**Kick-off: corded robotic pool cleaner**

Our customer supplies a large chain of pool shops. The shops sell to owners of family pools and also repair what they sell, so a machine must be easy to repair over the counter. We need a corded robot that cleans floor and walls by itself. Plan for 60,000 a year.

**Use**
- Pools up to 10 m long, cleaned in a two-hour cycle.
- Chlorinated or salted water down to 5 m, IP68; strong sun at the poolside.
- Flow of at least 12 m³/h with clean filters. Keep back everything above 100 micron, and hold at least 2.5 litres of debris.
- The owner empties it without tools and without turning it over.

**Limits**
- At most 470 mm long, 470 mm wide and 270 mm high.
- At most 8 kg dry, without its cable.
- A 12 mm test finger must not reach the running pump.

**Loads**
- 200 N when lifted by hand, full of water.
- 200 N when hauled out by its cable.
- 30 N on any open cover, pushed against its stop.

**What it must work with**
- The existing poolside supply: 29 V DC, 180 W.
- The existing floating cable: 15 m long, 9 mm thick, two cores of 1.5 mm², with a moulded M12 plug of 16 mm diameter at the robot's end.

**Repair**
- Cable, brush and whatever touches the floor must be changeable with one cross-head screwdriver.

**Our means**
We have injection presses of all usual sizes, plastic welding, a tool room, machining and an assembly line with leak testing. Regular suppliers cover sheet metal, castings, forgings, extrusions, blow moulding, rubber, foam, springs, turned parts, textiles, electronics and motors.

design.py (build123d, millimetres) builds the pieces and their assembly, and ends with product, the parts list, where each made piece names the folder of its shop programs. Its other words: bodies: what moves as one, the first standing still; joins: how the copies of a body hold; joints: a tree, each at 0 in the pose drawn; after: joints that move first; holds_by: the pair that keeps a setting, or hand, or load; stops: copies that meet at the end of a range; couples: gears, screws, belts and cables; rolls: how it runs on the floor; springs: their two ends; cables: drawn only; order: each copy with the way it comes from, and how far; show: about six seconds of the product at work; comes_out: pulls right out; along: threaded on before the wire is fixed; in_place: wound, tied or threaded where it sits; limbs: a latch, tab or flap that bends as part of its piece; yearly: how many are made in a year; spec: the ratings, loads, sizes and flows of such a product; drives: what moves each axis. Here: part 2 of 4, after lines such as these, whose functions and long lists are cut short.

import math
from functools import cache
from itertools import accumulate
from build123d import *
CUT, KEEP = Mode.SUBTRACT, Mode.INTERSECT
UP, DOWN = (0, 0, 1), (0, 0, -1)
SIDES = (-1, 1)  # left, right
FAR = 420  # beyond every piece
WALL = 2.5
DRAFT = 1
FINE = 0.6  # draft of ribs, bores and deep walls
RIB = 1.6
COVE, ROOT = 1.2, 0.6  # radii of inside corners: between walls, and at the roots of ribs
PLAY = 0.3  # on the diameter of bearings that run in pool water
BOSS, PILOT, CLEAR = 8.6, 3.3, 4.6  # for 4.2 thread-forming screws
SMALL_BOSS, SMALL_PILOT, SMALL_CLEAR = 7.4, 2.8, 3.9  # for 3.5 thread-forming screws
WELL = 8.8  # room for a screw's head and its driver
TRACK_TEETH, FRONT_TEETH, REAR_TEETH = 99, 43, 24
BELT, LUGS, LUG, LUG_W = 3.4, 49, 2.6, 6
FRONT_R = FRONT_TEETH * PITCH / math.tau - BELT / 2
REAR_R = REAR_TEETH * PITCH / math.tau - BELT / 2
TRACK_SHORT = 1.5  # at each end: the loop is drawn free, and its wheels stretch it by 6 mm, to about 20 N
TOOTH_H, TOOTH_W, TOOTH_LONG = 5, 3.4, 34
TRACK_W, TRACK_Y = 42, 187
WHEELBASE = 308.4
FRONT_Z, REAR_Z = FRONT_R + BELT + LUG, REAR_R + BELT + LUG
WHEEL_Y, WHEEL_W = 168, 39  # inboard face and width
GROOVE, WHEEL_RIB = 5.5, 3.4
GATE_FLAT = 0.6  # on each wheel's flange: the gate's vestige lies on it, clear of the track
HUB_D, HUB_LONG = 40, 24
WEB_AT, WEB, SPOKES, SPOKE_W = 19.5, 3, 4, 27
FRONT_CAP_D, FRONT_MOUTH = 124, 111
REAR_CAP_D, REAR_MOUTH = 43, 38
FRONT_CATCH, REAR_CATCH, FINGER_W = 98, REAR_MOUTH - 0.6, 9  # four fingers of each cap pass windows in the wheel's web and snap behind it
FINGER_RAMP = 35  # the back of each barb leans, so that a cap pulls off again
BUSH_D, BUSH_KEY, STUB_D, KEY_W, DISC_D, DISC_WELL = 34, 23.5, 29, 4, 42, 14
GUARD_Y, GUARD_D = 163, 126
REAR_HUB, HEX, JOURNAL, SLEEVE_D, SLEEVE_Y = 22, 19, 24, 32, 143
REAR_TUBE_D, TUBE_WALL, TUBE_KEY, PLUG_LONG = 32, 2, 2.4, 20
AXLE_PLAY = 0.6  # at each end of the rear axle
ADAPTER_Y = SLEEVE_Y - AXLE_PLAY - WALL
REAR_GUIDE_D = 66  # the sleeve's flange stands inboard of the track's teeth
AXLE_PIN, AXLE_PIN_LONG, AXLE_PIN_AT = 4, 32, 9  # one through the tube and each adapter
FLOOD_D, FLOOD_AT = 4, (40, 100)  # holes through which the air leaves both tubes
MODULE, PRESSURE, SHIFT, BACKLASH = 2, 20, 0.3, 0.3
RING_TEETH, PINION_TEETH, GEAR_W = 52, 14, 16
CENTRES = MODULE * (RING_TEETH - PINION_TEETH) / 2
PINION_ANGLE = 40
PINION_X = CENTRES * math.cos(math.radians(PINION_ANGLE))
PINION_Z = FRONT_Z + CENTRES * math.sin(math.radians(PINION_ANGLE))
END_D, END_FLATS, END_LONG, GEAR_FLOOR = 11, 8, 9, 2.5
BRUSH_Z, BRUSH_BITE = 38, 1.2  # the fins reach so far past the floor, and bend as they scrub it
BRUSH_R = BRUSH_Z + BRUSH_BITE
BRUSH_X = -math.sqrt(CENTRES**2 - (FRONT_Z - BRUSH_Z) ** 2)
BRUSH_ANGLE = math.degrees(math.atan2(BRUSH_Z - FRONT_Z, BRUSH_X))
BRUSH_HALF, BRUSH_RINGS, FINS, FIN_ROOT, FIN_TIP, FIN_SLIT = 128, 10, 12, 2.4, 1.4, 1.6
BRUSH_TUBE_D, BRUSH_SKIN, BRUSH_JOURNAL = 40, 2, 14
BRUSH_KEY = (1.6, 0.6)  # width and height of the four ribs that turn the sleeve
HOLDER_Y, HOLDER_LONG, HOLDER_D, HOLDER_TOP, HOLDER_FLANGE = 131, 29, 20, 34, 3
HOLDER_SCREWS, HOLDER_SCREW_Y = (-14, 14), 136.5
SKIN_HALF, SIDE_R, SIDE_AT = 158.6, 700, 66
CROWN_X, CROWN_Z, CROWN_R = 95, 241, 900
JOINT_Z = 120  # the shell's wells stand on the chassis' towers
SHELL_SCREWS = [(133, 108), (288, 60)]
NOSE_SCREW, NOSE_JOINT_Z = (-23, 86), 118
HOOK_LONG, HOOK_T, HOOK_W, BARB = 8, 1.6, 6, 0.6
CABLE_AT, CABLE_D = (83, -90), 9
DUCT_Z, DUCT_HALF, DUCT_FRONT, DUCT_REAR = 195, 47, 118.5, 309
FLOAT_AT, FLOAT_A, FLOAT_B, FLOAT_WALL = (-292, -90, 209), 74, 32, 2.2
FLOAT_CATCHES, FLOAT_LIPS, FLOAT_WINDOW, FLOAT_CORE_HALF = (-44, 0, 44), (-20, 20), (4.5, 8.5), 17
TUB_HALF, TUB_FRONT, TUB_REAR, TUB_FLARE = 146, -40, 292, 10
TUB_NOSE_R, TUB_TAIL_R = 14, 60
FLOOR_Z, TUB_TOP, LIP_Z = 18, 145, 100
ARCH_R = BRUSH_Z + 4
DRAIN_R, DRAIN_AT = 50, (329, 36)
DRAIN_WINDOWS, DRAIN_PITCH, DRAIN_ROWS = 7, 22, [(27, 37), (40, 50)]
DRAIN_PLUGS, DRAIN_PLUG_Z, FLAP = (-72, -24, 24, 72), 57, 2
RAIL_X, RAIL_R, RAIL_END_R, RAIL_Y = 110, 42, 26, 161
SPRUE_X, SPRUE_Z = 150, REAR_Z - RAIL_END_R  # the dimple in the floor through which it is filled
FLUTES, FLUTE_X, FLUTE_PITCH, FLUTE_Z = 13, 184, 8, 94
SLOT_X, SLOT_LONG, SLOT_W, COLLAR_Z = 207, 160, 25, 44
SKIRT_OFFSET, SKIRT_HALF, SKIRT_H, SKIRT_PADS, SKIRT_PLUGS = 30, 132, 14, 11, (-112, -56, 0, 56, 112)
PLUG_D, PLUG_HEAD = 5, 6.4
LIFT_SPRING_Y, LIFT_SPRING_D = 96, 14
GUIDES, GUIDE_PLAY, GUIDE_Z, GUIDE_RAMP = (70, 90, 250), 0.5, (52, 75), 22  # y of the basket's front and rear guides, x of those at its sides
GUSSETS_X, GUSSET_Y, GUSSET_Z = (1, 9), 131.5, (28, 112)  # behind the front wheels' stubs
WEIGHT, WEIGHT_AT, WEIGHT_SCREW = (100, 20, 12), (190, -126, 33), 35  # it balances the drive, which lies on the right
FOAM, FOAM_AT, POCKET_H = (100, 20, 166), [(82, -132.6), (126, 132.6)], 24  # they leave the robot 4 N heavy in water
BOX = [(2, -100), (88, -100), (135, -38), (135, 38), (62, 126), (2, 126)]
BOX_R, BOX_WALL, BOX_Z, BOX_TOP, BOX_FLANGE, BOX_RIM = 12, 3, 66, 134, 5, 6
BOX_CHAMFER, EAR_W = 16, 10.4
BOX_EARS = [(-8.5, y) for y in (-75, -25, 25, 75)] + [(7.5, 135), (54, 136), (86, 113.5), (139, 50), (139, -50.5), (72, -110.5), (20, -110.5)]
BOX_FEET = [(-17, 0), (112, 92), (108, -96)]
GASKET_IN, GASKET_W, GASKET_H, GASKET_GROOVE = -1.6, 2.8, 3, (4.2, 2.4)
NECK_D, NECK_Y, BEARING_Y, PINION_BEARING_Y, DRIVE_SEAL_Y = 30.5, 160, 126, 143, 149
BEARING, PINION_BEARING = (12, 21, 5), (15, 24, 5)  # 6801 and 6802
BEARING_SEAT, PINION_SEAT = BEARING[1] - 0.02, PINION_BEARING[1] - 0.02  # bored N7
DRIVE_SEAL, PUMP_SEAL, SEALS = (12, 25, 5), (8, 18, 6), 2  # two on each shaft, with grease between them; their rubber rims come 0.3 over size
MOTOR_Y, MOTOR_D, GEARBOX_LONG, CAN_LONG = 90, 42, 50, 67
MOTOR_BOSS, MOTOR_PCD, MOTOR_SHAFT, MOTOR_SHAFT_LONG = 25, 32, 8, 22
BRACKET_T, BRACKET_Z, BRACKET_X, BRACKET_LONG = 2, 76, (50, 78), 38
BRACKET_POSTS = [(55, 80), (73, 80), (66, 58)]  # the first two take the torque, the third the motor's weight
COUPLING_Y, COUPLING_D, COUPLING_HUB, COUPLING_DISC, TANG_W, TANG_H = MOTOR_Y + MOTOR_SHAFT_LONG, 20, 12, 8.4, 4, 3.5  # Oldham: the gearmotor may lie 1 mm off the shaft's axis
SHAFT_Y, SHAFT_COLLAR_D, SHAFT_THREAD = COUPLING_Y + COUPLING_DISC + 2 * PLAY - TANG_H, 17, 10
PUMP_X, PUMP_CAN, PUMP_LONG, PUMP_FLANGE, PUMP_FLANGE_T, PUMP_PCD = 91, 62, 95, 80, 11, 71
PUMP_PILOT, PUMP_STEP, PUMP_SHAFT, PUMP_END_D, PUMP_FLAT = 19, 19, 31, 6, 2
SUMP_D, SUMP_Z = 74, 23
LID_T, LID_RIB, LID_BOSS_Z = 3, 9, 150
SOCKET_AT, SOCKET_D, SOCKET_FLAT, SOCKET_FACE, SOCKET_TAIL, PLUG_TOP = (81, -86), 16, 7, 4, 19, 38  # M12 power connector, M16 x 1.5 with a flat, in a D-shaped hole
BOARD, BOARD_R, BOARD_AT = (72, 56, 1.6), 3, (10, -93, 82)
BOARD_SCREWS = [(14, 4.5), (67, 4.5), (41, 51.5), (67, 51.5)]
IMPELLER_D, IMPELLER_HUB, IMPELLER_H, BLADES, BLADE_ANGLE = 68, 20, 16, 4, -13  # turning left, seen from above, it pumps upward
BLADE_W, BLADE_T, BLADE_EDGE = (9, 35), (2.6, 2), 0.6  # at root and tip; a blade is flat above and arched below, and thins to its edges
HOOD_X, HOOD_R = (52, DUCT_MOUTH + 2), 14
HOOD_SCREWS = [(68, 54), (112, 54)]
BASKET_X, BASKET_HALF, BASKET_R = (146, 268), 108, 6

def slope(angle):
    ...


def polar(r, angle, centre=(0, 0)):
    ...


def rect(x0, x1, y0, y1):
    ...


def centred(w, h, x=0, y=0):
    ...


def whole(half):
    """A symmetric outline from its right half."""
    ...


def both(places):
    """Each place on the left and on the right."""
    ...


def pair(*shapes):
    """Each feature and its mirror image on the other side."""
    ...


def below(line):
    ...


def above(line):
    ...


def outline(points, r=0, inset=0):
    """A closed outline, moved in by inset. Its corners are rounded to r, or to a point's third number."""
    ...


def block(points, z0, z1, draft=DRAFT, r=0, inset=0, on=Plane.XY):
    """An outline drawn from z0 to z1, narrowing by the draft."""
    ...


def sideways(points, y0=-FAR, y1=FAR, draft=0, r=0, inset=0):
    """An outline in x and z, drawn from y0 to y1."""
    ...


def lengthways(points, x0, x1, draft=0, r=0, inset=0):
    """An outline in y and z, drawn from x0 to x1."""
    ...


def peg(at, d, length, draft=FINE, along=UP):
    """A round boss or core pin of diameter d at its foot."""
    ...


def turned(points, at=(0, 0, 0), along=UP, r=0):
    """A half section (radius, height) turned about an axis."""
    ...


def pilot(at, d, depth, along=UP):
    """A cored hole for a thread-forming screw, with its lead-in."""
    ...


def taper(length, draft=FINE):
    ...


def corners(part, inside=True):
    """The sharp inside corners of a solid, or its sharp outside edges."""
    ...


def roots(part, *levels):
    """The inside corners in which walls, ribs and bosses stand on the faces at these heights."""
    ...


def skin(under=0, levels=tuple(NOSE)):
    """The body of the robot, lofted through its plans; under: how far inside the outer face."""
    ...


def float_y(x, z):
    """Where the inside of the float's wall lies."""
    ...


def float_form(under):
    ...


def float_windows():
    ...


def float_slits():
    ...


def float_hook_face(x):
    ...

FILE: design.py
@cache
def make_float_half():
    """Both halves are alike: hooks on one side, windows and centring lips on the other. They pinch the cable."""
    low, high = FLOAT_WINDOW
    with BuildPart() as hooks:
        for x in FLOAT_CATCHES:
            face, tip = float_hook_face(x), float_y(x, low) + 0.6
            hook = [(face - 2, FLOAT_B), (face - 1.4, 0.3 - high), (face - 0.3, 0.3 - high), (tip, -low - 0.7), (tip, -low - 0.1), (face, -low - 0.1), (face, 0), (FLOAT_B, 0), (FLOAT_B, FLOAT_B)]
            add(lengthways(hook, x - 3, x + 3) & block(centred(3.9, 3 * FLOAT_B, x), -high, FLOAT_B, -FINE))
        for x in FLOAT_LIPS:
            face = 0.1 - float_y(abs(x) + 1, 2.5)
            add(lengthways([(face + 2, FLOAT_B), (face + 1.4, -2.5), (face, -2.5), (face, 0), (-FLOAT_B, 0), (-FLOAT_B, FLOAT_B)], x - 3, x + 3) & block(centred(2, 3 * FLOAT_B, x), -high, FLOAT_B, -FINE))
        add(float_form(FLOAT_WALL / 2), mode=KEEP)
    with BuildPart() as half:
        add(float_form(0))
        add(float_form(FLOAT_WALL), mode=CUT)
        split(bisect_by=Plane.XY)
        add(hooks.part)
        add([peg((-FLOAT_A - 1, 0, 0), CABLE_D - 0.4, 2 * FLOAT_A + 2, 0, (1, 0, 0)), *float_windows(), *float_slits()], mode=CUT)
    return half.part


def make_float_core():
    """One of two.."""
    with BuildPart() as core:
        add(float_form(FLOAT_WALL))
        add(block(centred(2 * FLOAT_A - 30, 2 * FLOAT_CORE_HALF), 0, FLOAT_B, 2, 3), mode=KEEP)
        add(peg((-FLOAT_A, 0, 0), CABLE_D, 2 * FLOAT_A, 0, (1, 0, 0)), mode=CUT)
    return core.part


# Tracks, wheels and gears

TRACK_FRONT, TRACK_REAR, TRACK_RUN = (TRACK_SHORT, FRONT_Z), (WHEELBASE - TRACK_SHORT, REAR_Z), WHEELBASE - 2 * TRACK_SHORT
RISE = math.atan((FRONT_R - REAR_R) / TRACK_RUN)  # half the angle between the track's runs
REAR_WRAP, FRONT_WRAP = (REAR_R + BELT / 2) * (math.pi - 2 * RISE), (FRONT_R + BELT / 2) * (math.pi + 2 * RISE)
TRACK_LONG = 2 * TRACK_RUN + REAR_WRAP + FRONT_WRAP  # as moulded; on its wheels it is TRACK_TEETH pitches long


def on_track(s):
    """The plane of the belt's inner face, s along the belt's middle from under the front axle; its z points outward."""
    runs = [(0, TRACK_FRONT, FRONT_R, 0, False), (TRACK_RUN, TRACK_REAR, REAR_R, 0, True),
            (TRACK_RUN + REAR_WRAP, TRACK_REAR, REAR_R, math.pi - 2 * RISE, False), (2 * TRACK_RUN + REAR_WRAP, TRACK_FRONT, FRONT_R, math.pi - 2 * RISE, True)]
    start, (x, z), r, angle, curved = [run for run in runs if run[0] <= s][-1]
    angle += (s - start) / (r + BELT / 2) * curved
    out, ahead = Vector(math.sin(angle), 0, -math.cos(angle)), Vector(math.cos(angle), 0, math.sin(angle))
    return Plane(Vector(x, 0, z) + out * r + ahead * ((s - start) * (not curved)), x_dir=ahead, z_dir=out)


def two_wheels(a, ra, b, rb):
    """The outline round two circles."""
    way = math.degrees(math.atan2(b[1] - a[1], b[0] - a[0]))
    lean = math.degrees(math.acos((ra - rb) / math.dist(a, b)))
    first, second = [polar(ra, way + turn, a) for turn in (lean, 180, -lean)], [polar(rb, way + turn, b) for turn in (-lean, 0, lean)]
    return Wire([Edge.make_three_point_arc(*first), Edge.make_line(first[2], second[0]), Edge.make_three_point_arc(*second), Edge.make_line(second[2], first[0])])


def make_track():
    tooth = block(centred(TOOTH_W, TOOTH_LONG), 0.5, -TOOTH_H, 6)
    lug = block(centred(LUG_W, TRACK_W - 0.2), BELT - 0.3, BELT + LUG, 30)
    with BuildPart() as track:
        with BuildSketch(Plane.XZ):
            add(Face(two_wheels(TRACK_FRONT, FRONT_R + BELT, TRACK_REAR, REAR_R + BELT)))
            add(Face(two_wheels(TRACK_FRONT, FRONT_R, TRACK_REAR, REAR_R)), mode=CUT)
        extrude(amount=TRACK_W / 2, both=True)
        add([on_track(k * TRACK_LONG / count) * feature for feature, count in ((tooth, TRACK_TEETH), (lug, LUGS)) for k in range(count)])
    return track.part


def gear_outline(teeth, root, tip, grow, z):
    """Involute teeth, the first on x; grow thickens them all round."""
    pitch, alpha = MODULE * teeth / 2, math.radians(PRESSURE)
    base, root, tip = pitch * math.cos(alpha), root + grow, tip + grow

    def half(r):
        roll = math.acos(min(base / r, 1))
        return math.degrees((math.pi / 2 + 2 * SHIFT * math.tan(alpha)) / teeth + math.tan(alpha) - alpha - math.tan(roll) + roll + grow / base)

    radii, edges = [root + (tip - root) * k / 5 for k in range(6)], []
    for k in range(teeth):
        mid = 360 * k / teeth
        rising, falling = ([Vector(*polar(r, mid + way * half(r)), z) for r in radii[::-way]] for way in (-1, 1))
        following = Vector(*polar(root, mid + 360 / teeth - half(root)), z)
        edges += [Edge.make_spline(rising), Edge.make_line(rising[-1], falling[0]), Edge.make_spline(falling), Edge.make_line(falling[-1], following)]
    return Wire(edges)


def gear_teeth(teeth, root, tip, grow, height):
    return Solid.make_loft([gear_outline(teeth, root, tip, grow - taper(z), z) for z in (0, height)], ruled=True)


def wheel_ribs(r, count):
    """The ribs between which the track's teeth lie; a gap lies on x."""
    rib = block(rect(r - GROOVE - 1.5, r - 0.1, -WHEEL_RIB / 2, WHEEL_RIB / 2), WHEEL_W - WALL, 0)
    return [rib.rotate(Axis.Z, 360 * (k + 0.5) / count) for k in range(count)]


def gate_flat(r):
    """What is taken off a wheel's flange at the gate, and off the tips of the two ribs beside it."""
    x, face = r - GATE_FLAT, WHEEL_W - WALL
    return sideways([(x - taper(face, DRAFT), 0), (FAR, 0), (FAR, WHEEL_W), (x, WHEEL_W), (x, face)])


def wheel_mouth(d, web):
    """The mouth of a wheel, from its face down to its web."""
    return [(d / 2 + 0.3, WHEEL_W), (d / 2, WHEEL_W - 0.8), (d / 2 - 0.3, web)]


@cache
def make_front_wheel():
    root, face, ring = FRONT_R - GROOVE, WHEEL_W - WALL, MODULE * RING_TEETH / 2
    bore, hub, web = (BUSH_D + PLAY) / 2, HUB_D / 2, WEB_AT + WEB
    with BuildPart() as wheel:
        with BuildSketch(Plane.XZ):
            Polygon((bore + 0.5, 0), (root - taper(face), 0), (root, face), (FRONT_R, face), (FRONT_R, WHEEL_W), *wheel_mouth(FRONT_MOUTH, web),
                    (hub, web), (hub - 0.1, HUB_LONG), (bore - taper(HUB_LONG), HUB_LONG), (bore, 0.5), align=None)
        revolve(axis=Axis.Z)
        add(gear_teeth(RING_TEETH, ring - 0.6 * MODULE, ring + (1.25 + SHIFT) * MODULE, BACKLASH / 4, WEB_AT) - peg((0, 0, WEB_AT), HUB_D, -WEB_AT), mode=CUT)
        fillet(corners(wheel.part).filter_by(lambda edge: edge.is_closed and edge.length > math.pi * BUSH_D), COVE)
        add(wheel_ribs(FRONT_R, FRONT_TEETH))
        fillet(corners(wheel.part).filter_by(lambda edge: edge.length > WHEEL_W - 2 * WALL), ROOT)
        with BuildSketch(Plane.XY.offset(WEB_AT)) as windows:
            Circle(FRONT_CATCH / 2)
            Circle(hub + 5, mode=CUT)
            with PolarLocations(ring / 2, SPOKES):
                Trapezoid(SPOKE_W + 16, ring, 72, rotation=90, mode=CUT)
            fillet(windows.vertices(), 3)
        extrude(amount=WEB, mode=CUT)
        spine = block(rect(hub - 1, FRONT_MOUTH / 2 + 0.6, -RIB / 2, RIB / 2), web - 0.5, HUB_LONG - 0.3)
        add([spine.rotate(Axis.Z, 360 * k / SPOKES) for k in range(SPOKES)])
        add(gate_flat(FRONT_R), mode=CUT)
    return wheel.part


def hexagon(flats):
    return [polar(flats / math.sqrt(3), 60 * k) for k in range(6)]


@cache
def make_rear_wheel():
    root, face, floor = REAR_R - GROOVE, WHEEL_W - WALL, REAR_HUB + WEB
    cup, hub = REAR_MOUTH / 2, HEX / 2 + 4
    with BuildPart() as wheel:
        with BuildSketch(Plane.XZ):
            Polygon((0, 0), (hub - taper(REAR_HUB), 0), (hub, REAR_HUB), (cup + WALL - 0.3, REAR_HUB), (cup + WALL, face), (root - WALL - 0.2, face), (root - WALL + 0.2, 0), (root - taper(face), 0),
                    (root, face), (REAR_R, face), (REAR_R, WHEEL_W), *wheel_mouth(REAR_MOUTH, floor), (0, floor), align=None)
        revolve(axis=Axis.Z)
        fillet(corners(wheel.part), COVE)
        add(wheel_ribs(REAR_R, REAR_TEETH))
        fillet(corners(wheel.part).filter_by(lambda edge: edge.length > WHEEL_W - 2 * WALL), ROOT)
        with BuildSketch(Plane.XY.offset(REAR_HUB)):  # windows for the cap's fingers
            Rectangle(REAR_MOUTH, FINGER_W + 1)
            Rectangle(FINGER_W + 1, REAR_MOUTH)
            Circle(REAR_CATCH / 2, mode=KEEP)
            Circle(hub + 1.5, mode=CUT)
        extrude(amount=WEB + 2 * COVE, mode=CUT)
        add([block(hexagon(HEX + 0.15), 0, REAR_HUB, FINE), block(hexagon(HEX + 1.2), 0, 0.6, 45), peg((0, 0, 0), CLEAR, WHEEL_W, 0), gate_flat(REAR_R)], mode=CUT)
    return wheel.part


def cap_fingers(catch, web):
    """Two opposite fingers of a cap, whose barbs snap behind the wheel's web."""
    neck, back = catch / 2 - 0.05, web - WHEEL_W - 0.05
    tip = back - 2.4
    section = [(neck - 2, 0), (neck - 1.6, tip), (neck - 0.5, tip), (neck + BARB, back - 0.6), (neck + BARB, back - BARB * slope(FINGER_RAMP)), (neck, back), (neck, 0)]
    return turned(section) & block(centred(2 * catch, FINGER_W), 0, tip, FINE)


def wheel_cap(d, mouth, catch, web, dish):
    """A cap, domed by dish, with four fingers and, between them, a ring that centres it."""
    r, ring, flat = d / 2, mouth / 2 - 0.15, catch / 2 - 2.05
    gaps = [block(centred(2 * d, FINGER_W + 2.4), 0, -WALL, -DRAFT).rotate(Axis.Z, angle) for angle in (0, 90)]
    with BuildPart() as cap:
        with BuildSketch(Plane.XZ):
            with BuildLine():
                Polyline((flat, 0), (ring - RIB, 0), (ring - RIB + 0.1, -WALL), (ring - 0.1, -WALL), (ring, 0), (r, 0), (r - 0.05, 1.2), (r - 0.9, 2))
                TangentArc((0, 2 + dish), (r - 0.9, 2), tangent=(1, 0))
                Line((0, 2 + dish), (0, dish))
                TangentArc((0, dish), (flat, 0), tangent=(1, 0))
            make_face()
        revolve(axis=Axis.Z)
        add(gaps, mode=CUT)
        add([cap_fingers(catch, web).rotate(Axis.Z, angle) for angle in (0, 90)])
    return cap.part


def make_front_cap():
    return wheel_cap(FRONT_CAP_D, FRONT_MOUTH, FRONT_CATCH, WEB_AT, 1.5)


def make_rear_cap():
    return wheel_cap(REAR_CAP_D, REAR_MOUTH, REAR_CATCH, REAR_HUB, 0.4)


STUB_END = WHEEL_Y + HUB_LONG + PLAY
BUSH_Y = GUARD_Y + WALL


def stub_d(y):
    return STUB_D - 2 * taper(y - GUARD_Y)


def stub_keys(z0, z1, d):
    """Two lugs that lie in the slots of the chassis' stub."""
    return [block(rect(way * (d / 2 - 2.4), way * (d / 2 + 0.8), 0.1 - KEY_W / 2, KEY_W / 2 - 0.1), z0, z1, FINE) for way in SIDES]


def make_wheel_bush():
    long, flange, bore = STUB_END - BUSH_Y, WHEEL_Y - PLAY - BUSH_Y, (stub_d(BUSH_Y) + PLAY) / 2
    waist = bore - taper(BUSH_KEY)
    with BuildPart() as bush:
        with BuildSketch(Plane.XZ):
            Polygon((bore + 0.5, 0), (HUB_D / 2, 0), (HUB_D / 2, flange), (BUSH_D / 2, flange), (BUSH_D / 2 - taper(long - flange - 0.6), long - 0.6), (BUSH_D / 2 - 0.8, long),
                    (waist + 0.05, long), (waist, BUSH_KEY), (bore, 0.5), align=None)
        revolve(axis=Axis.Z)
        add(stub_keys(BUSH_KEY, 0, 2 * bore))
    return bush.part


def make_wheel_disc():
    """Keeps a front wheel on its bush."""
    r, well = DISC_D / 2, WELL / 2
    with BuildPart() as disc:
        with BuildSketch(Plane.XZ):
            Polygon((CLEAR / 2, -DISC_WELL), (well + 1.8, -DISC_WELL), (well + 2.3, 0), (r, 0), (r, WEB - 0.8), (r - 0.8, WEB), (well + 0.3, WEB), (well, WALL - DISC_WELL), (CLEAR / 2, WALL - DISC_WELL), align=None)
        revolve(axis=Axis.Z)
        add(stub_keys(0, -3, stub_d(STUB_END) - 1.8))
    return disc.part


def make_wheel_guard():
    """Shuts the inboard side of a front wheel, and guides the track's teeth."""
    with BuildPart() as guard:
        with BuildSketch():
            Circle(GUARD_D / 2)
            Circle((STUB_D + PLAY) / 2, mode=CUT)
            with Locations(polar(CENTRES, -PINION_ANGLE), polar(CENTRES, -BRUSH_ANGLE)):
                Circle(BRUSH_JOURNAL / 2 + 1, mode=CUT)
        extrude(amount=WALL)
        add(turned([(GUARD_D / 2 - 5, 0), (GUARD_D / 2 - 4.2, -1.5), (GUARD_D / 2 - 0.8, -1.5), (GUARD_D / 2, 0)]))
        add(stub_keys(0, WALL, STUB_D))
    return guard.part


def flatted(z0, z1, play=0):
    """The two-flat end that turns a gear."""
    return peg((0, 0, z0), END_D + play, z1 - z0) & block(centred(2 * END_D, END_FLATS + play), z0, z1, FINE)


@cache
def make_gear():
    """The drive pinion and the brush gear are one piece.."""
    pitch = MODULE * PINION_TEETH / 2
    with BuildPart() as gear:
        add(gear_teeth(PINION_TEETH, pitch - (1.25 - SHIFT) * MODULE, pitch + (0.9 + SHIFT) * MODULE, -BACKLASH / 4, GEAR_W))
        with BuildSketch(Plane.XZ):  # cored from outboard, round the hub and over the screw's seat
            Polygon((0, END_LONG + GEAR_FLOOR), (7.2, END_LONG + GEAR_FLOOR), (7.5, WALL), (9.2, WALL), (9.5, GEAR_W), (0, GEAR_W), align=None)
        revolve(axis=Axis.Z, mode=CUT)
        add([flatted(0, END_LONG, 0.22), peg((0, 0, 0), END_D + 1, 0.5, 45), peg((0, 0, 0), CLEAR, GEAR_W, 0)], mode=CUT)
    return gear.part


# Rear axle and brush


def tube_bore(d):
    r, points = d / 2 - TUBE_WALL, []
    side = math.degrees(math.asin(TUBE_KEY / 2 / r))
    for angle in range(45, 360, 90):
        points += [polar(r - 2, angle + way * side) for way in SIDES] + [polar(r, angle + side + (90 - 2 * side) * i / 10) for i in range(11)]
    return points


def brush_keys():
    """The outlines of the ribs on the brush's tube."""
    (wide, high), r = BRUSH_KEY, BRUSH_TUBE_D / 2
    return [[polar(way * wide / 2, angle + 90, polar(reach, angle)) for reach, way in ((r - 1, -1), (r + high, -1), (r + high, 1), (r - 1, 1))] for angle in range(0, 360, 90)]


def keyed_tube(d, half, ribs=()):
    with BuildPart() as tube:
        with BuildSketch():
            Circle(d / 2)
            for rib in ribs:
                Polygon(*rib, align=None)
            Polygon(*tube_bore(d), align=None, mode=CUT)
        extrude(amount=half, both=True)
    return tube.part


def rear_tube_holes():
    """Diameter, place and way of each hole across the rear tube: those of the two pins, and four that flood it."""
    holes = [(AXLE_PIN, ADAPTER_Y - AXLE_PIN_AT, (1, 0, 0)), (FLOOD_D, FLOOD_AT[0], (1, 0, 0)), (FLOOD_D, FLOOD_AT[1], (0, 1, 0))]
    return [(d, Vector(0, 0, side * z) - Vector(way) * (REAR_TUBE_D / 2), way) for d, z, way in holes for side in SIDES]


def make_rear_tube():
    with BuildPart() as tube:
        add(keyed_tube(REAR_TUBE_D, ADAPTER_Y))
        add([peg(at - Vector(way), d, REAR_TUBE_D + 2, 0, way) for d, at, way in rear_tube_holes()], mode=CUT)
    return tube.part


def make_brush_tube():
    return keyed_tube(BRUSH_TUBE_D, BRUSH_HALF, brush_keys())


def tube_plug(d):
    """The slotted spigot that enters a keyed tube, below z = 0."""
    r = d / 2 - TUBE_WALL - 0.08
    with BuildPart() as plug:
        with BuildSketch(Plane.XZ):
            Polygon((r, 0), (r - taper(PLUG_LONG - 1), 1 - PLUG_LONG), (r - 0.9, -PLUG_LONG), (r - 2.2, -PLUG_LONG), (r - 2.6, 0), align=None)
        revolve(axis=Axis.Z)
        with PolarLocations(r - 1.5, 4, 45):
            add(block(centred(5, TUBE_KEY + 0.25), 0, -PLUG_LONG, -FINE), mode=CUT)
    return plug.part


def make_rear_adapter():
    """Plug, journal and hexagon end of the rear axle.."""
    shoulder, r = WHEEL_Y - ADAPTER_Y, JOURNAL / 2
    end = shoulder + REAR_HUB
    with BuildPart() as adapter:
        with BuildSketch(Plane.XZ):
            Polygon((r - 3, 0), (SLEEVE_D / 2 - 0.6, 0), (SLEEVE_D / 2 - 0.6, WALL), (r, WALL), (r - taper(shoulder - WALL), shoulder), (0, shoulder), (0, shoulder - 3), (r - 3.3, shoulder - 3), align=None)
        revolve(axis=Axis.Z)
        add([*tube_plug(REAR_TUBE_D).solids(), block(hexagon(HEX), shoulder, end, FINE)])
        with PolarLocations(6.4, 6):
            add(peg((0, 0, end), 3.6, 1 - REAR_HUB), mode=CUT)
        add([pilot((0, 0, end), PILOT, REAR_HUB + 0.5, DOWN), peg((-REAR_TUBE_D, 0, -AXLE_PIN_AT), AXLE_PIN, 2 * REAR_TUBE_D, 0, (1, 0, 0))], mode=CUT)
    return adapter.part


def make_rear_sleeve():
    """Ribbed bearing of the rear axle. Its flange lies between chassis and wheel, takes the wheel's thrust and guides the track.."""
    long, bore, r = GUARD_Y - SLEEVE_Y, (JOURNAL + PLAY) / 2, SLEEVE_D / 2
    end, guide = WHEEL_Y - AXLE_PLAY - SLEEVE_Y, REAR_GUIDE_D / 2
    with BuildPart() as sleeve:
        with BuildSketch(Plane.XZ):
            Polygon((bore + 0.5, 0), (r - 1.5, 0), (r - 1.5 + taper(long), long), (guide, long), (guide, long + WALL - 1), (guide - 2, long + WALL),
                    (bore + WALL, long + WALL), (bore + WALL - 0.1, end), (bore - taper(end), end), (bore, 0.5), align=None)
        revolve(axis=Axis.Z)
        with PolarLocations(0, 12):
            add(block(rect(r - 2.5, r + 1, -1.2, 1.2), long, 0, FINE) & turned([(0, 0), (r - 1.2, 0), (r + 0.04 - taper(long - 2), 2), (r + 0.04, long), (0, long)]))
    return sleeve.part


def make_brush_sleeve():
    half, root = BRUSH_HALF / BRUSH_RINGS, BRUSH_TUBE_D / 2 + 1
    bore, hub = BRUSH_TUBE_D / 2 - 0.5, BRUSH_TUBE_D / 2 + BRUSH_SKIN  # stretched onto its tube, whose ribs bite into it
    fin = [(root, -FIN_ROOT / 2), (BRUSH_R, -FIN_TIP / 2), (BRUSH_R, FIN_TIP / 2), (root, FIN_ROOT / 2)]
    with BuildPart() as sleeve:
        with BuildSketch(Plane.XZ):
            Polygon((bore, 0), (hub, 0), (hub - taper(half), half), (bore + taper(half), half), align=None)
        revolve(axis=Axis.Z)
        with PolarLocations(0, FINS, 180 / FINS):
            add(block(fin, 0, half - FIN_SLIT / 2, FINE))
        mirror(about=Plane.XY)
    return sleeve.part


def brush_plug(end):
    """Flange, spigot and hollow journal of one end of the brush, out to y = end."""
    r, long, collar = BRUSH_JOURNAL / 2, end - BRUSH_HALF, HOLDER_Y - PLAY - BRUSH_HALF
    flange = BRUSH_TUBE_D / 2 + BRUSH_SKIN + 1
    with BuildPart() as plug:
        with BuildSketch(Plane.XZ):
            Polygon((r - 2.6, 0), (flange, 0), (flange, collar - 0.6), (r + 3, collar - 0.6), (r + 2.6, collar), (r, collar), (r - taper(long - collar - 0.6), long - 0.6), (r - 1, long), (0, long), (0, long - 3.5), (r - 3, long - 3.5), align=None)
        revolve(axis=Axis.Z)
        add(tube_plug(BRUSH_TUBE_D))
        with PolarLocations(r + 3.7 + FLOOD_D / 2, 6):  # these flood the tube
            Cylinder(FLOOD_D / 2, 2 * collar, mode=CUT)
    return plug.part


def make_idle_plug():
    return brush_plug(HOLDER_Y + HOLDER_LONG)


def make_drive_plug():
    shoulder = WHEEL_Y - BRUSH_HALF
    with BuildPart() as plug:
        add(brush_plug(WHEEL_Y))
        add(flatted(shoulder, shoulder + END_LONG, 0.1))
        add(pilot((0, 0, shoulder + END_LONG), PILOT, 16, DOWN), mode=CUT)
    return plug.part


def make_brush_holder():
    """Its x points up to the flange.."""
    bore, wide, deep = (BRUSH_JOURNAL + PLAY) / 2, HOLDER_SCREWS[1] + 4.5, 2 * (HOLDER_SCREW_Y - HOLDER_Y)
    with BuildPart() as holder:
        add(peg((0, 0, 0), HOLDER_D, HOLDER_LONG))
        add(block(rect(0, HOLDER_TOP - 1, -8, 8), 0, WEB, 0))
        add(block(rect(HOLDER_D / 2 - 1, HOLDER_TOP - 1, -1.2, 1.2), 0, deep - 1, FINE))
        with BuildSketch(Plane.XZ):
            Polygon((HOLDER_TOP, 0), (HOLDER_TOP, deep), (HOLDER_TOP - HOLDER_FLANGE + taper(deep), deep), (HOLDER_TOP - HOLDER_FLANGE, 0), align=None)
        extrude(amount=wide, both=True)
        fillet(corners(holder.part), ROOT)
        add(turned([(0, 0), (bore + 0.5, 0), (bore, 0.5), (bore - taper(HOLDER_LONG), HOLDER_LONG), (0, HOLDER_LONG)]), mode=CUT)
        add(holder_holes(), mode=CUT)
    return holder.part


def holder_holes():
    return [peg((HOLDER_TOP - HOLDER_FLANGE, y, HOLDER_SCREW_Y - HOLDER_Y), SMALL_CLEAR, 2 * HOLDER_FLANGE, 0, (1, 0, 0)) for y in HOLDER_SCREWS]


# Chassis but for its sides

DRAIN_X = DRAIN_AT[0] - DRAIN_R
WEIGHT_POSTS = [(WEIGHT_AT[0] + way * WEIGHT_SCREW, *WEIGHT_AT[1:]) for way in SIDES]
TUB_RIM = [(-FAR, LIP_Z, 0), (-30, LIP_Z, 0), (0, TUB_TOP, 0), (FAR, TUB_TOP, 0)]


def tub_plan(under, z):
    """The tub's outer sides stand upright, since slides form them; all else leans."""
    half = TUB_HALF - under - (taper(TUB_TOP - z, 0.55) if under > 0 else 0)
    front, rear = TUB_FRONT + under - taper(z - LIP_Z, DRAFT), TUB_REAR - under + TUB_FLARE * (z - FLOOR_Z) / (TUB_TOP - FLOOR_Z)
    return Plane.XY.offset(z) * outline(whole([(front, half, TUB_NOSE_R - under), (rear, half, TUB_TAIL_R - under)]))


def tub_walls(under):
    return Solid.make_loft([tub_plan(under, z) for z in (FLOOR_Z - 8, TUB_TOP + 8)], ruled=True)


def tub_profile():
    """The underside: the arch over the brush, the floor, and the arch round the rear axle."""
    arch, drain = (BRUSH_X + ARCH_R * slope(42), BRUSH_Z + ARCH_R), (DRAIN_AT[0] - DRAIN_R * slope(42), DRAIN_AT[1] + DRAIN_R)
    return above([(-90, arch[1], 0), (*arch, ARCH_R), (arch[0] + taper(arch[1] - FLOOR_Z, 6), FLOOR_Z, 5), (drain[0] - taper(drain[1] - FLOOR_Z, 6), FLOOR_Z, 4), (*drain, DRAIN_R), (FAR, drain[1], 0)])


def tub_form(under):
    with BuildPart() as form:
        add(tub_walls(under))
        add(sideways(tub_profile(), inset=under), mode=KEEP)
    return form.part


def tub_room():
    """The inside of the tub, rounded where its walls meet the floor."""
    with BuildPart() as room:
        add(tub_form(WALL))
        fillet(corners(room.part, inside=False).filter_by(lambda edge: (edge @ 0.5).Z < TUB_TOP), COVE)
    return room.part


def side_rail(inset, y):
    """The outline of the rim that runs back to the rear axle."""
    bottom = REAR_Z - RAIL_END_R
    return Plane.XZ.offset(-y) * two_wheels((RAIL_X, bottom + RAIL_R), RAIL_R - inset, (WHEELBASE, REAR_Z), RAIL_END_R - inset)


def side_rim():
    """The right rim and the rear bearing's boss, rounded into the wall as far as that is flat."""
    with BuildPart() as rim:
        add(Solid.make_loft([side_rail(0, TUB_HALF), side_rail(0.2, RAIL_Y)], True) - Solid.make_loft([side_rail(WALL, TUB_HALF), side_rail(WALL - 0.2, RAIL_Y)], True))
        add(peg((WHEELBASE, TUB_HALF, REAR_Z), SLEEVE_D + 6, GUARD_Y - TUB_HALF, FINE, (0, 1, 0)))
        add(sideways(rect(0, FAR, 0, TUB_TOP), TUB_HALF - 1, TUB_HALF))
        fillet(corners(rim.part), ROOT)
        add(Solid.extrude(Face(side_rail(0, FAR)), (0, -FAR, 0)) + sideways(rect(RAIL_X / 2, TUB_REAR - TUB_TAIL_R, FLOOR_Z, LIP_Z + 10)), mode=KEEP)
    return rim.part


def towers():
    """Where a tower carries a screw, and its height."""
    return [(x, y, JOINT_Z) for x, y in both(SHELL_SCREWS)] + [(x, y, BOX_TOP - BOX_FLANGE) for x, y in BOX_FEET]


def tower_cores():
    """What is cored out of the chassis from below."""
    cores = [peg((x, y, z - 21), 7, FLOOR_Z - 1 - z + 21, -FINE) for x, y, z in towers()]
    return cores + [peg((x, y, NOSE_JOINT_Z - WALL), WELL, -46, -FINE) for x, y in both([NOSE_SCREW])]


def drain_cores():
    """The drain grid's windows, and the holes for the flap's plugs."""
    columns = [(k - (DRAIN_WINDOWS - 1) / 2) * DRAIN_PITCH for k in range(DRAIN_WINDOWS)]
    windows = [lengthways(rect(y - 9, y + 9, *row), DRAIN_X - 6, DRAIN_X + 6, r=1.5) for y in columns for row in DRAIN_ROWS]
    return windows + [peg((DRAIN_X - 1, y, DRAIN_PLUG_Z), PLUG_D, 9, 0, (1, 0, 0)) for y in DRAIN_PLUGS]

def stub():
    """The right front wheel's stub, with its shoulder ribs, screw boss and two key slots."""
    axis, out, long = (0, TUB_HALF - 0.5, FRONT_Z), (0, 1, 0), STUB_END - TUB_HALF + 0.5
    with BuildPart() as part:
        add(turned([(0, 0), (stub_d(axis[1]) / 2, 0), (stub_d(STUB_END) / 2, long - 0.6), (stub_d(STUB_END) / 2 - 0.6, long), (STUB_D / 2 - 2.6, long), (STUB_D / 2 - 3.1, 0.5), (4.3, 0.5), (3.9, long - DISC_WELL), (0, long - DISC_WELL)], axis, out))
        rib = sideways(centred(RIB + 0.4, 7, 0, FRONT_Z + STUB_D / 2 + 1.5), axis[1], GUARD_Y, FINE)
        add([rib.rotate(Axis(axis, out), 45 + 90 * k) for k in range(4)])
        add(sideways(centred(RIB + 0.4, STUB_D - 3, 0, FRONT_Z), axis[1], STUB_END - DISC_WELL - 2, FINE))
        add(peg(axis, STUB_D + 12, 0.5, 0, out))  # a piece of the wall
        fillet(corners(part.part).filter_by(lambda edge: math.hypot((edge @ 0.5).X, (edge @ 0.5).Z - FRONT_Z) > STUB_D / 2 - 1), ROOT)
        add([sideways(centred(6, KEY_W, way * (STUB_D / 2 - 1), FRONT_Z), GUARD_Y, STUB_END + 1, -FINE) for way in SIDES], mode=CUT)
        add(pilot((0, STUB_END - DISC_WELL, FRONT_Z), PILOT, long - DISC_WELL - 0.5, (0, -1, 0)), mode=CUT)
    return part.part.solid()


def gussets(z0, z1):
    """The ribs that take the stubs' moment into the walls and the brush's arch."""
    return pair(*[block(rect(x - 1.3, x + 1.3, GUSSET_Y, TUB_HALF - 1), z0, z1, FINE) for x in GUSSETS_X])


def basket_guides():
    """Ribs whose ramps lead the basket onto the collar of the suction slot."""
    (front, rear, side), (x0, x1), half = GUIDES, BASKET_X, 1.3
    plans = [rect(x0 - 15, x0 - GUIDE_PLAY, front - half, front + half), rect(x1 + GUIDE_PLAY, WHEELBASE, rear - half, rear + half), rect(side - half, side + half, BASKET_HALF + GUIDE_PLAY, TUB_HALF)]
    funnel = block(BASKET, GUIDE_Z[0], GUIDE_Z[1] + 1, -GUIDE_RAMP, inset=-GUIDE_PLAY)
    return pair(*[block(plan, FLOOR_Z, GUIDE_Z[1], FINE) - funnel for plan in plans])


def neck_slot():
    """The saddle in the right wall for the motor unit's neck."""
    r = NECK_D / 2 + 0.6
    return sideways([(PINION_X - r, PINION_Z - r, r - 0.05), (PINION_X + r, PINION_Z - r, r - 0.05), (PINION_X + r + 1.5, TUB_TOP + 5, 0), (PINION_X - r - 1.5, TUB_TOP + 5, 0)], TUB_HALF - 5, SKIN_HALF)


def rear_bores():
    return pair(peg((WHEELBASE, GUARD_Y, REAR_Z), SLEEVE_D, SLEEVE_Y - GUARD_Y - 1, FINE, (0, 1, 0)))


@cache
def make_chassis():
    floor = FLOOR_Z + WALL
    with BuildPart() as brim:  # meets the inside of the upper shell, so that the pump draws through the basket
        add(sideways(below(TUB_RIM)))
        add(sideways(below(TUB_RIM), inset=WALL), mode=CUT)
        add(skin(WALL + 0.35), mode=KEEP)
    with BuildPart() as flutes:
        add([sideways(rect(x - 1.7, x + 1.7, FLUTE_Z, TUB_TOP - 12), TUB_HALF - TUB_TAIL_R + 8, TUB_HALF + 4, FINE) for x in range(FLUTE_X, FLUTE_X + FLUTES * FLUTE_PITCH, FLUTE_PITCH)])
        add(tub_walls(-2.2), mode=KEEP)
    with BuildPart() as side:  # the right side: the plate behind the rim, and the cheek beside the brush
        add(Solid.extrude(Face(side_rail(0, TUB_HALF)), (0, -5, 0)))
        add(sideways([(-24, BRUSH_Z + ARCH_R + 1, 0), (-24, BRUSH_Z + 12, 3), (BRUSH_X + 12, BRUSH_Z + 12, 8), (BRUSH_X + 14, FLOOR_Z + 2, 6), (32, FLOOR_Z + 2, 0), (32, BRUSH_Z + ARCH_R + 1, 0)], TUB_HALF - 5, TUB_HALF))
        add(lengthways([(TUB_HALF - WALL, 10), (TUB_HALF, 10), (TUB_HALF, TUB_TOP), (TUB_HALF - WALL - taper(TUB_TOP - 10), TUB_TOP)], -90, FAR), mode=KEEP)
    with BuildPart() as posts:
        add([peg((x, y, z - 18), 12, FLOOR_Z - z + 18, -FINE) for x, y, z in towers()] + [peg((x, y, z), BOSS, -19, -FINE) for x, y, z in towers()])
        add([peg((x, y, NOSE_JOINT_Z), WELL + 4.2, -46, -FINE) for x, y in both([NOSE_SCREW])])
        add([peg((BRUSH_X + dx, side * HOLDER_SCREW_Y, BRUSH_Z + ARCH_R + 10), SMALL_BOSS, -14, -FINE) for dx in HOLDER_SCREWS for side in SIDES])
        add(gussets(FRONT_Z - 10, GUSSET_Z[1]))
        add(tub_form(WALL / 2), mode=KEEP)
    with BuildPart() as ribs:  # all that stands on the floor
        add([block(centred(2 * FAR, 2 * FAR), FLOOR_Z, floor, 0), block(centred(SLOT_W, SLOT_LONG, SLOT_X), FLOOR_Z, COLLAR_Z, FINE, 4, -WALL)])
        fillet(corners(ribs.part), COVE)
        add([peg(at, SMALL_BOSS, FLOOR_Z - at[2], -FINE) for at in WEIGHT_POSTS])
        add(block(centred(2 * WEIGHT_SCREW, RIB, *WEIGHT_AT[:2]), FLOOR_Z, WEIGHT_AT[2], FINE))
        for pocket in (centred(FOAM[0] - 1, FOAM[1] - 1, *at) for at in FOAM_AT):  # each grips a trim float
            add(block(pocket, FLOOR_Z, floor + POCKET_H, FINE, 2, -2.2) - block(pocket, FLOOR_Z, floor + POCKET_H, -FINE, 2))
        add(basket_guides())
        fillet(roots(ribs.part, floor), ROOT)
        add([peg((SLOT_X, side * LIFT_SPRING_Y, floor - 1), LIFT_SPRING_D - 1.7, 5) for side in SIDES])  # the spring's end coil grips it
        add(tub_form(WALL / 2), mode=KEEP)
    with BuildPart() as chassis:
        add(tub_form(0))
        add(sideways(below(TUB_RIM)), mode=KEEP)
        add(brim.part)
        fillet(corners(chassis.part), ROOT)
        add(pair(*side.solids()))
        fillet(corners(chassis.part).filter_by(lambda edge: edge.length > TUB_NOSE_R and abs((edge @ 0.5).Y) < TUB_HALF - WALL), ROOT)
        add(pair(*flutes.solids(), side_rim()))
        add(tub_room(), mode=CUT)
        add(posts.solids())
        last = chassis.edges(Select.LAST)
        fillet([edge for edge in corners(chassis.part) if edge in last and (edge.is_closed or (edge @ 0.5).X < DRAIN_X)], ROOT)
        add([gusset - tub_form(WALL / 2) for gusset in gussets(FRONT_Z + 10, GUSSET_Z[0])])
        add([*ribs.solids(), *pair(stub()), peg((SPRUE_X, 0, FLOOR_Z + 0.5), 18, SPRUE_Z - FLOOR_Z - 0.5, 30)])
        add([peg((BRUSH_X + dx, side * HOLDER_SCREW_Y, BRUSH_Z + HOLDER_TOP), SMALL_BOSS - 0.4, ARCH_R - HOLDER_TOP + 1, -FINE) for dx in HOLDER_SCREWS for side in SIDES])
        holes = tower_cores() + drain_cores() + rear_bores() + [neck_slot(), block(centred(SLOT_W, SLOT_LONG, SLOT_X), FLOOR_Z - 1, COLLAR_Z + 1, FINE, 4, -0.3)]
        holes += [pilot(at, PILOT, 18, DOWN) for at in towers()] + [peg((SPRUE_X, 0, floor), 15, SPRUE_Z - FLOOR_Z, 30)]
        holes += [pilot((BRUSH_X + dx, side * HOLDER_SCREW_Y, BRUSH_Z + HOLDER_TOP), SMALL_PILOT, 15) for dx in HOLDER_SCREWS for side in SIDES]
        holes += [pilot(at, SMALL_PILOT, 11.5, DOWN) for at in WEIGHT_POSTS]
        holes += [peg((SLOT_X + way * (SKIRT_OFFSET + 6), y, FLOOR_Z - 1), PLUG_D, WALL + 2, 0) for way in SIDES for y in SKIRT_PLUGS]
        holes += [peg((SLOT_X, side * LIFT_SPRING_Y, floor), LIFT_SPRING_D - 6, 6, -FINE) for side in SIDES]
        add(holes, mode=CUT)
        add([peg((x, y, NOSE_JOINT_Z + 1), CLEAR, -5, 0) for x, y in both([NOSE_SCREW])], mode=CUT)
    return chassis.part


def rubber_plug(at, along, grip):
    """A knob that is pulled through a hole of the chassis."""
    return turned([(0, -1), (PLUG_D / 2, -1), (PLUG_D / 2, grip), (PLUG_HEAD / 2, grip), (PLUG_HEAD / 2, grip + 1), (1.5, grip + 3.2), (0, grip + 3.2)], at, along)


def make_skirt():
    """A slit strip beside the suction slot; z = 0 is the chassis' underside."""
    pad = 2 * SKIRT_HALF / SKIRT_PADS
    with BuildPart() as skirt:
        with BuildSketch(Plane.XZ):
            Polygon((0, 0), (11, 0), (11, -FLAP), (2, -FLAP), (1.6, -SKIRT_H), (0.4, -SKIRT_H), align=None)
        extrude(amount=SKIRT_HALF, both=True)
        add([block(centred(8, FIN_SLIT, 0, k * pad - SKIRT_HALF), -SKIRT_H, -FLAP - 2, 0) for k in range(1, SKIRT_PADS)], mode=CUT)
        add([rubber_plug((6, y, 0), UP, WALL) for y in SKIRT_PLUGS])
    return skirt.part


def make_drain_flap():
    """Hangs on the outside of the drain grid: the pump holds it shut, and it opens when the robot is lifted."""
    rise, half = DRAIN_PLUG_Z - DRAIN_AT[1], DRAIN_WINDOWS * DRAIN_PITCH / 2 + 3
    seat = DRAIN_AT[0] - math.sqrt(DRAIN_R**2 - rise**2)
    with BuildPart() as flap:
        add(sideways(tub_profile(), -half, half, inset=-FLAP))
        add(sideways(tub_profile()), mode=CUT)
        add(lengthways(rect(-half, half, DRAIN_ROWS[0][0] - 3, DRAIN_PLUG_Z + 6), DRAIN_X - 10, DRAIN_X + 20, r=3), mode=KEEP)
        add([rubber_plug((seat + 1, y, DRAIN_PLUG_Z), (-1, 0, 0), WALL + 2.4) for y in DRAIN_PLUGS])
    return flap.part


def make_trim_weight():
    with BuildPart() as weight:
        Box(*WEIGHT, align=(Align.CENTER, Align.CENTER, Align.MIN))
        with Locations(*[(way * WEIGHT_SCREW, 0, WEIGHT[2]) for way in SIDES]):
            Hole(CLEAR / 2)
    return weight.part


def make_trim_float():
    with BuildPart() as foam:
        with BuildSketch():
            RectangleRounded(*FOAM[:2], 2)
        extrude(amount=FOAM[2])
    return foam.part


# Sealed motor unit

BOX_END = BOX[-1][1]
LID_TOP = BOX_TOP + LID_T
PUMP_SCREWS = [polar(PUMP_PCD / 2, 45 + 90 * k, (PUMP_X, 0)) for k in range(4)]
BOARD_POSTS = [(BOARD_AT[0] + x, BOARD_AT[1] + y) for x, y in BOARD_SCREWS]
MOTOR_SCREWS = [polar(MOTOR_PCD / 2, 45 + 90 * k, (PINION_X, PINION_Z)) for k in range(4)]
PUMP_SEAL_Z = LID_TOP + 2


def box_form(under):
    """The box as a solid. Its bottom edges are rounded by half the wall inside, and by one wall more outside."""
    front = BOX[0][0]
    with BuildPart() as form:
        add(block(BOX, BOX_TOP + 1, BOX_Z + under, DRAFT, BOX_R, under))
        add(sideways(above([(front - 10, BOX_Z + BOX_CHAMFER + 10, 0), (front + BOX_CHAMFER, BOX_Z, 8), (FAR, BOX_Z, 0)]), inset=under), mode=KEEP)
        add(peg((PUMP_X, 0, BOX_Z + 5), SUMP_D - 2 * under, SUMP_Z + under - BOX_Z - 5, DRAFT))
        fillet(corners(form.part, inside=False).filter_by(lambda edge: (edge @ 0.5).Z < BOX_TOP), BOX_WALL * 1.5 - under)
        fillet(corners(form.part), COVE)
    return form.part


def box_rim(feet=()):
    """The flange of box and lid, with an ear for each screw."""
    with BuildSketch() as rim:
        add(Face(outline(BOX, BOX_R, -BOX_RIM)))
        for (x, y), wide in [(ear, EAR_W) for ear in BOX_EARS] + [(foot, 13) for foot in feet]:
            inward = math.degrees(math.atan2(-y / 2, PUMP_X / 2 - x))
            with Locations(Location((*polar(6, inward, (x, y)), 0), inward)):
                SlotCenterToCenter(12, wide)
    return rim.sketch


def gasket_band(width, z0, z1):
    return block(BOX, z0, z1, 0, BOX_R, GASKET_IN - width / 2) - block(BOX, z0, z1, 0, BOX_R, GASKET_IN + width / 2)


def neck_bore():
    """The way of the drive shaft. Its bearings and seals all go in from outside, each against a shoulder."""
    inner, outer, seal = BEARING_SEAT / 2, PINION_SEAT / 2, DRIVE_SEAL[1] / 2 - 0.02
    mouth = BEARING_Y + BEARING[2] + 0.5
    steps = [(9.3, BOX_END - 5), (9.35, BEARING_Y), (inner, BEARING_Y), (inner, mouth), (inner + 0.25, mouth + 0.5), (inner + 0.4, PINION_BEARING_Y), (outer, PINION_BEARING_Y), (outer, DRIVE_SEAL_Y - 0.5)]
    return turned([(0, BOX_END - 5), *steps, (outer + 0.2, DRIVE_SEAL_Y), (seal, DRIVE_SEAL_Y), (seal, NECK_Y - 0.8), (seal + 0.4, NECK_Y), (0, NECK_Y)], (PINION_X, 0, PINION_Z), (0, 1, 0))


@cache
def make_motor_box():
    under = BOX_TOP - BOX_FLANGE
    with BuildPart() as inside:
        add([peg((x, y, BOARD_AT[2]), 6.4, BOX_Z - BOARD_AT[2], -FINE) for x, y in BOARD_POSTS])
        add([peg((x, y, BRACKET_Z), SMALL_BOSS, BOX_Z - BRACKET_Z, -FINE) for x, y in BRACKET_POSTS])
        saddle = block(centred(30, 2.2, PINION_X, MOTOR_Y - GEARBOX_LONG - CAN_LONG + 32), BOX_Z, PINION_Z - 14, FINE)
        add(saddle - peg((PINION_X, -FAR / 2, PINION_Z), MOTOR_D + 0.8, FAR, 0, (0, 1, 0)))
        add(box_form(BOX_WALL / 2), mode=KEEP)
    with BuildPart() as box:
        add(box_form(0))
        add(block(centred(FAR, FAR), under, BOX_TOP + 2, 0), mode=CUT)
        extrude(Plane.XY.offset(under) * box_rim(BOX_FEET), BOX_FLANGE, UP)
        add([peg((x, y, under), SMALL_BOSS, -9) for x, y in BOX_EARS] + [peg((x, y, BOX_Z), SMALL_BOSS, -7) for x, y in BRACKET_POSTS])
        add([block(rect(BOX[0][0] + BOX_CHAMFER + 5, x, y - 1, y + 1), BOX_Z + 0.5, BOX_Z - 7) for x, y in ((96, -72), (112, -46), (112, 46), (70, 100))])
        add(peg((PINION_X, NECK_Y, PINION_Z), NECK_D, BOX_END - 2 - NECK_Y, -FINE, (0, 1, 0)))
        add(box_form(BOX_WALL), mode=CUT)
        add(inside.part)
        add(gasket_band(GASKET_GROOVE[0], BOX_TOP - GASKET_GROOVE[1], BOX_TOP), mode=CUT)
        fillet(corners(box.part), ROOT)
        holes = [neck_bore()] + [pilot((x, y, BOX_TOP), SMALL_PILOT, 12, DOWN) for x, y in BOX_EARS] + [peg((x, y, under), CLEAR, BOX_FLANGE, 0) for x, y in BOX_FEET]
        holes += [pilot((x, y, BOARD_AT[2]), 2.3, 11, DOWN) for x, y in BOARD_POSTS] + [pilot((x, y, BRACKET_Z), SMALL_PILOT, 13, DOWN) for x, y in BRACKET_POSTS]
        add(holes, mode=CUT)
    return box.part


def make_box_gasket():
    """Drawn free; the lid squeezes it by a fifth."""
    with BuildPart() as gasket:
        add(gasket_band(GASKET_W, 0, GASKET_H))
        fillet(gasket.faces().filter_by(Plane.XY).edges(), 1.2)
    return gasket.part


@cache
def make_box_lid():
    seal_z, seal_top = PUMP_SEAL_Z, PUMP_SEAL_Z + SEALS * PUMP_SEAL[2]
    with BuildPart() as ribs:  # against the water's pressure; they also centre the lid
        add([block(centred(2 * FAR, 2.2, 0, y), BOX_TOP, BOX_TOP - 9) for y in (-56, -20, 20, 50, 76, 100)] + [block(centred(2.2, FAR, x), BOX_TOP, BOX_TOP - 9) for x in (22, 44)])
        add(block(BOX, BOX_TOP, BOX_TOP - 9, 2, BOX_R, BOX_WALL + 0.4), mode=KEEP)
        add(peg((PUMP_X, 0, BOX_TOP), PUMP_FLANGE + 1, -9, -2), mode=CUT)
    with BuildPart() as tongue:  # shuts the chassis' slot above the neck, so that the pump draws through the basket
        plan = rect(PINION_X - NECK_D / 2 - 1.2, PINION_X + NECK_D / 2 + 1.2, TUB_HALF - WALL - 0.3, TUB_HALF)
        add([block(plan, BOX_TOP, TUB_TOP, FINE), block(plan, BOX_TOP, PINION_Z + 6, DRAFT)])
        add(block(centred(NECK_D, TUB_HALF - BOX_END, PINION_X, (TUB_HALF + BOX_END) / 2 - 1), BOX_TOP, LID_TOP, 0))
        add(peg((PINION_X, BOX_END, PINION_Z), NECK_D + 0.8, NECK_Y - BOX_END, 0, (0, 1, 0)), mode=CUT)
    with BuildPart() as lid:
        add([block(centred(FAR, FAR), BOX_TOP, LID_TOP, 0), ribs.part])
        add(block(BOX, LID_TOP, LID_TOP + LID_RIB, DRAFT, BOX_R, 0.2 - BOX_RIM) - block(BOX, LID_TOP, LID_TOP + LID_RIB, -DRAFT, BOX_R, 2.8 - BOX_RIM))  # keeps the gasket squeezed between the screws
        add([peg((x, y, LID_BOSS_Z), SMALL_BOSS, LID_TOP - LID_BOSS_Z, -DRAFT) for x, y in PUMP_SCREWS + both(HOOD_SCREWS)])
        add(peg((PUMP_X, 0, LID_TOP), PUMP_SEAL[1] + 6, seal_top + 0.6 - LID_TOP))  # the impeller's hub runs close over it, and flings grit away
        fillet(corners(lid.part), ROOT)
        extrude(Plane.XY * box_rim(), CROWN_Z, UP, mode=KEEP)
        add(tongue.part)
        seat, centring = PUMP_SEAL[1] / 2 - 0.02, PUMP_PILOT / 2 + 0.05
        holes = [turned([(0, BOX_TOP), (centring + 0.4, BOX_TOP), (centring, BOX_TOP + 0.4), (centring, LID_TOP - 0.3), (5, LID_TOP - 0.3), (5, seal_z), (seat, seal_z), (seat, seal_top), (seat + 0.4, seal_top + 0.6), (0, seal_top + 0.6)], (PUMP_X, 0, 0))]
        holes += [pilot((x, y, BOX_TOP), SMALL_PILOT, 13) for x, y in PUMP_SCREWS] + [pilot((x, y, LID_BOSS_Z), SMALL_PILOT, 13, DOWN) for x, y in both(HOOD_SCREWS)]
        holes += [peg((x, y, BOX_TOP), SMALL_CLEAR, LID_T, 0) for x, y in BOX_EARS]
        holes += [peg((*SOCKET_AT, BOX_TOP), SOCKET_D + 0.2, LID_T, 0) & block(rect(0, FAR, -FAR, SOCKET_AT[1] + SOCKET_FLAT + 0.1), BOX_TOP, LID_TOP, 0)]
        add(holes, mode=CUT)
    return lid.part


def bracket_window():
    """The hole for the gearbox's centring boss, with a notch for each of its four M4."""
    centre, r, half, points = (PINION_X, PINION_Z), MOTOR_BOSS / 2 + 0.1, 2.25, []
    mouth = math.degrees(math.asin(half / r))
    for angle in range(45, 360, 90):
        end = polar(MOTOR_PCD / 2 + half, angle, centre)
        points += [(*polar(half, angle + way * 90, end), half - 0.05) for way in SIDES]
        points += [(*polar(r, angle + mouth + (90 - 2 * mouth) * k / 8, centre), 0) for k in range(9)]
    return points


def bracket_face():
    """The upright of the motor's bracket, above its bend."""
    left, top, bend = PINION_X - 20.5, PINION_Z + 20.5, BRACKET_Z + 2 * BRACKET_T
    return [(BRACKET_X[0], bend, 0), (BRACKET_X[1], bend, 0), (BRACKET_X[1], PINION_Z, 4), (BRACKET_X[0], top, 4), (left, top, 8), (left, PINION_Z - 20.5, 12), (BRACKET_X[0] - 3, PINION_Z - 20.5, 3), (BRACKET_X[0] - 3, bend + 2, 1.4), (BRACKET_X[0], bend + 2, 1.4)]


def make_motor_bracket():
    t, z = BRACKET_T, BRACKET_Z
    with BuildPart() as bracket:
        add(sideways(bracket_face(), MOTOR_Y, MOTOR_Y + t))
        foot = [(MOTOR_Y + t, z + 2 * t + 0.5, 0), (MOTOR_Y + t, z, 2 * t), (MOTOR_Y - BRACKET_LONG, z, 0), (MOTOR_Y - BRACKET_LONG, z + t, 0), (MOTOR_Y, z + t, t), (MOTOR_Y, z + 2 * t + 0.5, 0)]
        add(lengthways(foot, *BRACKET_X) & block(rect(*BRACKET_X, MOTOR_Y - BRACKET_LONG, FAR), z, PINION_Z, 0, t))
        add([sideways(bracket_window(), MOTOR_Y, MOTOR_Y + t)] + [peg((x, y, z), SMALL_CLEAR, t, 0) for x, y in BRACKET_POSTS], mode=CUT)
    return bracket.part


def shaft_steps():
    """The drive shaft's diameters, each with the z at which it ends: bearing, collar, bearing, seals and pinion."""
    steps = [(BEARING[0], BEARING_Y + BEARING[2] + 1), (SHAFT_COLLAR_D, PINION_BEARING_Y), (PINION_BEARING[0], PINION_BEARING_Y + PINION_BEARING[2]), (DRIVE_SEAL[0], WHEEL_Y), (END_D, WHEEL_Y + END_LONG)]
    return [(d, y - SHAFT_Y) for d, y in steps]


def make_drive_shaft():
    """Its bearing seats, j5 and k5, and the track of its seals are ground."""
    (journal, z1), (collar, z2), (seat, z3), (track, z4), (end, z5) = [(d / 2, z) for d, z in shaft_steps()]
    with BuildPart() as shaft:
        with BuildSketch(Plane.XZ):
            Polygon((0, 0), (journal - 0.5, 0), (journal, 0.5), (journal, z1), (collar, z1), (collar, z2), (seat, z2), (seat, z3 - 0.4), (seat - 0.4, z3), (track, z3), (track, z4 - 1.5),
                    (end, z4), (end, z5 - 0.5), (end - 0.5, z5), (0, z5), align=None)
        revolve(axis=Axis.Z)
        for flats, z, long in ((TANG_W, 0, TANG_H), (END_FLATS, z4, END_LONG)):
            with Locations(*both([(0, flats / 2 + collar / 2, z)])):
                Box(2 * collar, collar, long, align=(Align.CENTER, Align.CENTER, Align.MIN), mode=CUT)
        deep = SHAFT_THREAD + 4  # M4 for the pinion's screw
        add(turned([(0, 0), (2.2, 0), (2, 0.2), (2, SHAFT_THREAD), (1.65, SHAFT_THREAD), (1.65, deep), (0, deep + 1.65 * slope(20))], (0, 0, z5), DOWN), mode=CUT)
    return shaft.part


def make_impeller():
    r, hub = IMPELLER_D / 2, IMPELLER_HUB / 2
    bore = PUMP_SHAFT - PUMP_STEP
    with BuildPart() as blade:
        for x, wide, thick in zip((hub - 4, r), BLADE_W, BLADE_T):
            half, rise, land = wide / 2, wide / 2 * slope(BLADE_ANGLE), BLADE_EDGE / 2
            with BuildSketch(Plane((x, 0, IMPELLER_H / 2), x_dir=(0, 1, 0), z_dir=(1, 0, 0))):
                with BuildLine():
                    Polyline((-half, -rise - land), (-half, -rise + land), (half, rise + land), (half, rise - land))
                    ThreePointArc((half, rise - land), (0, land - thick), (-half, -rise - land))
                make_face()
        loft(ruled=True)
        add(peg((0, 0, -5), IMPELLER_D, IMPELLER_H + 10, 0), mode=KEEP)
    with BuildPart() as impeller:
        with PolarLocations(0, BLADES):
            add(blade.part)
        with BuildSketch(Plane.XZ):
            Polygon((0, 0), (hub - 1, 0), (hub, 3), (hub, IMPELLER_H - 3), (hub - 1, IMPELLER_H), (0, IMPELLER_H), align=None)
        revolve(axis=Axis.Z)
        with BuildSketch(Plane.XZ):  # cored round the shaft's seat
            Polygon((0, bore + 2), (5.4, bore + 2), (5.6, 2.2), (7.2, 2.2), (7.5, IMPELLER_H), (0, IMPELLER_H), align=None)
        revolve(axis=Axis.Z, mode=CUT)
        add(peg((0, 0, 0), PUMP_END_D + 0.28, bore) & block(rect(-5, PUMP_FLAT + 0.14, -5, 5), 0, bore, FINE), mode=CUT)
        add(peg((0, 0, 0), 3.3, IMPELLER_H, 0), mode=CUT)
    return impeller.part


def hood_plan():
    return rect(*HOOD_X, -DUCT_HALF, DUCT_HALF)


def hood_flange():
    with BuildSketch() as flange:
        add(Face(outline(hood_plan(), HOOD_R)))
        with Locations(*[(x, y - math.copysign(5, y)) for x, y in both(HOOD_SCREWS)]):
            SlotCenterToCenter(10, 10, rotation=90)
    return flange.sketch
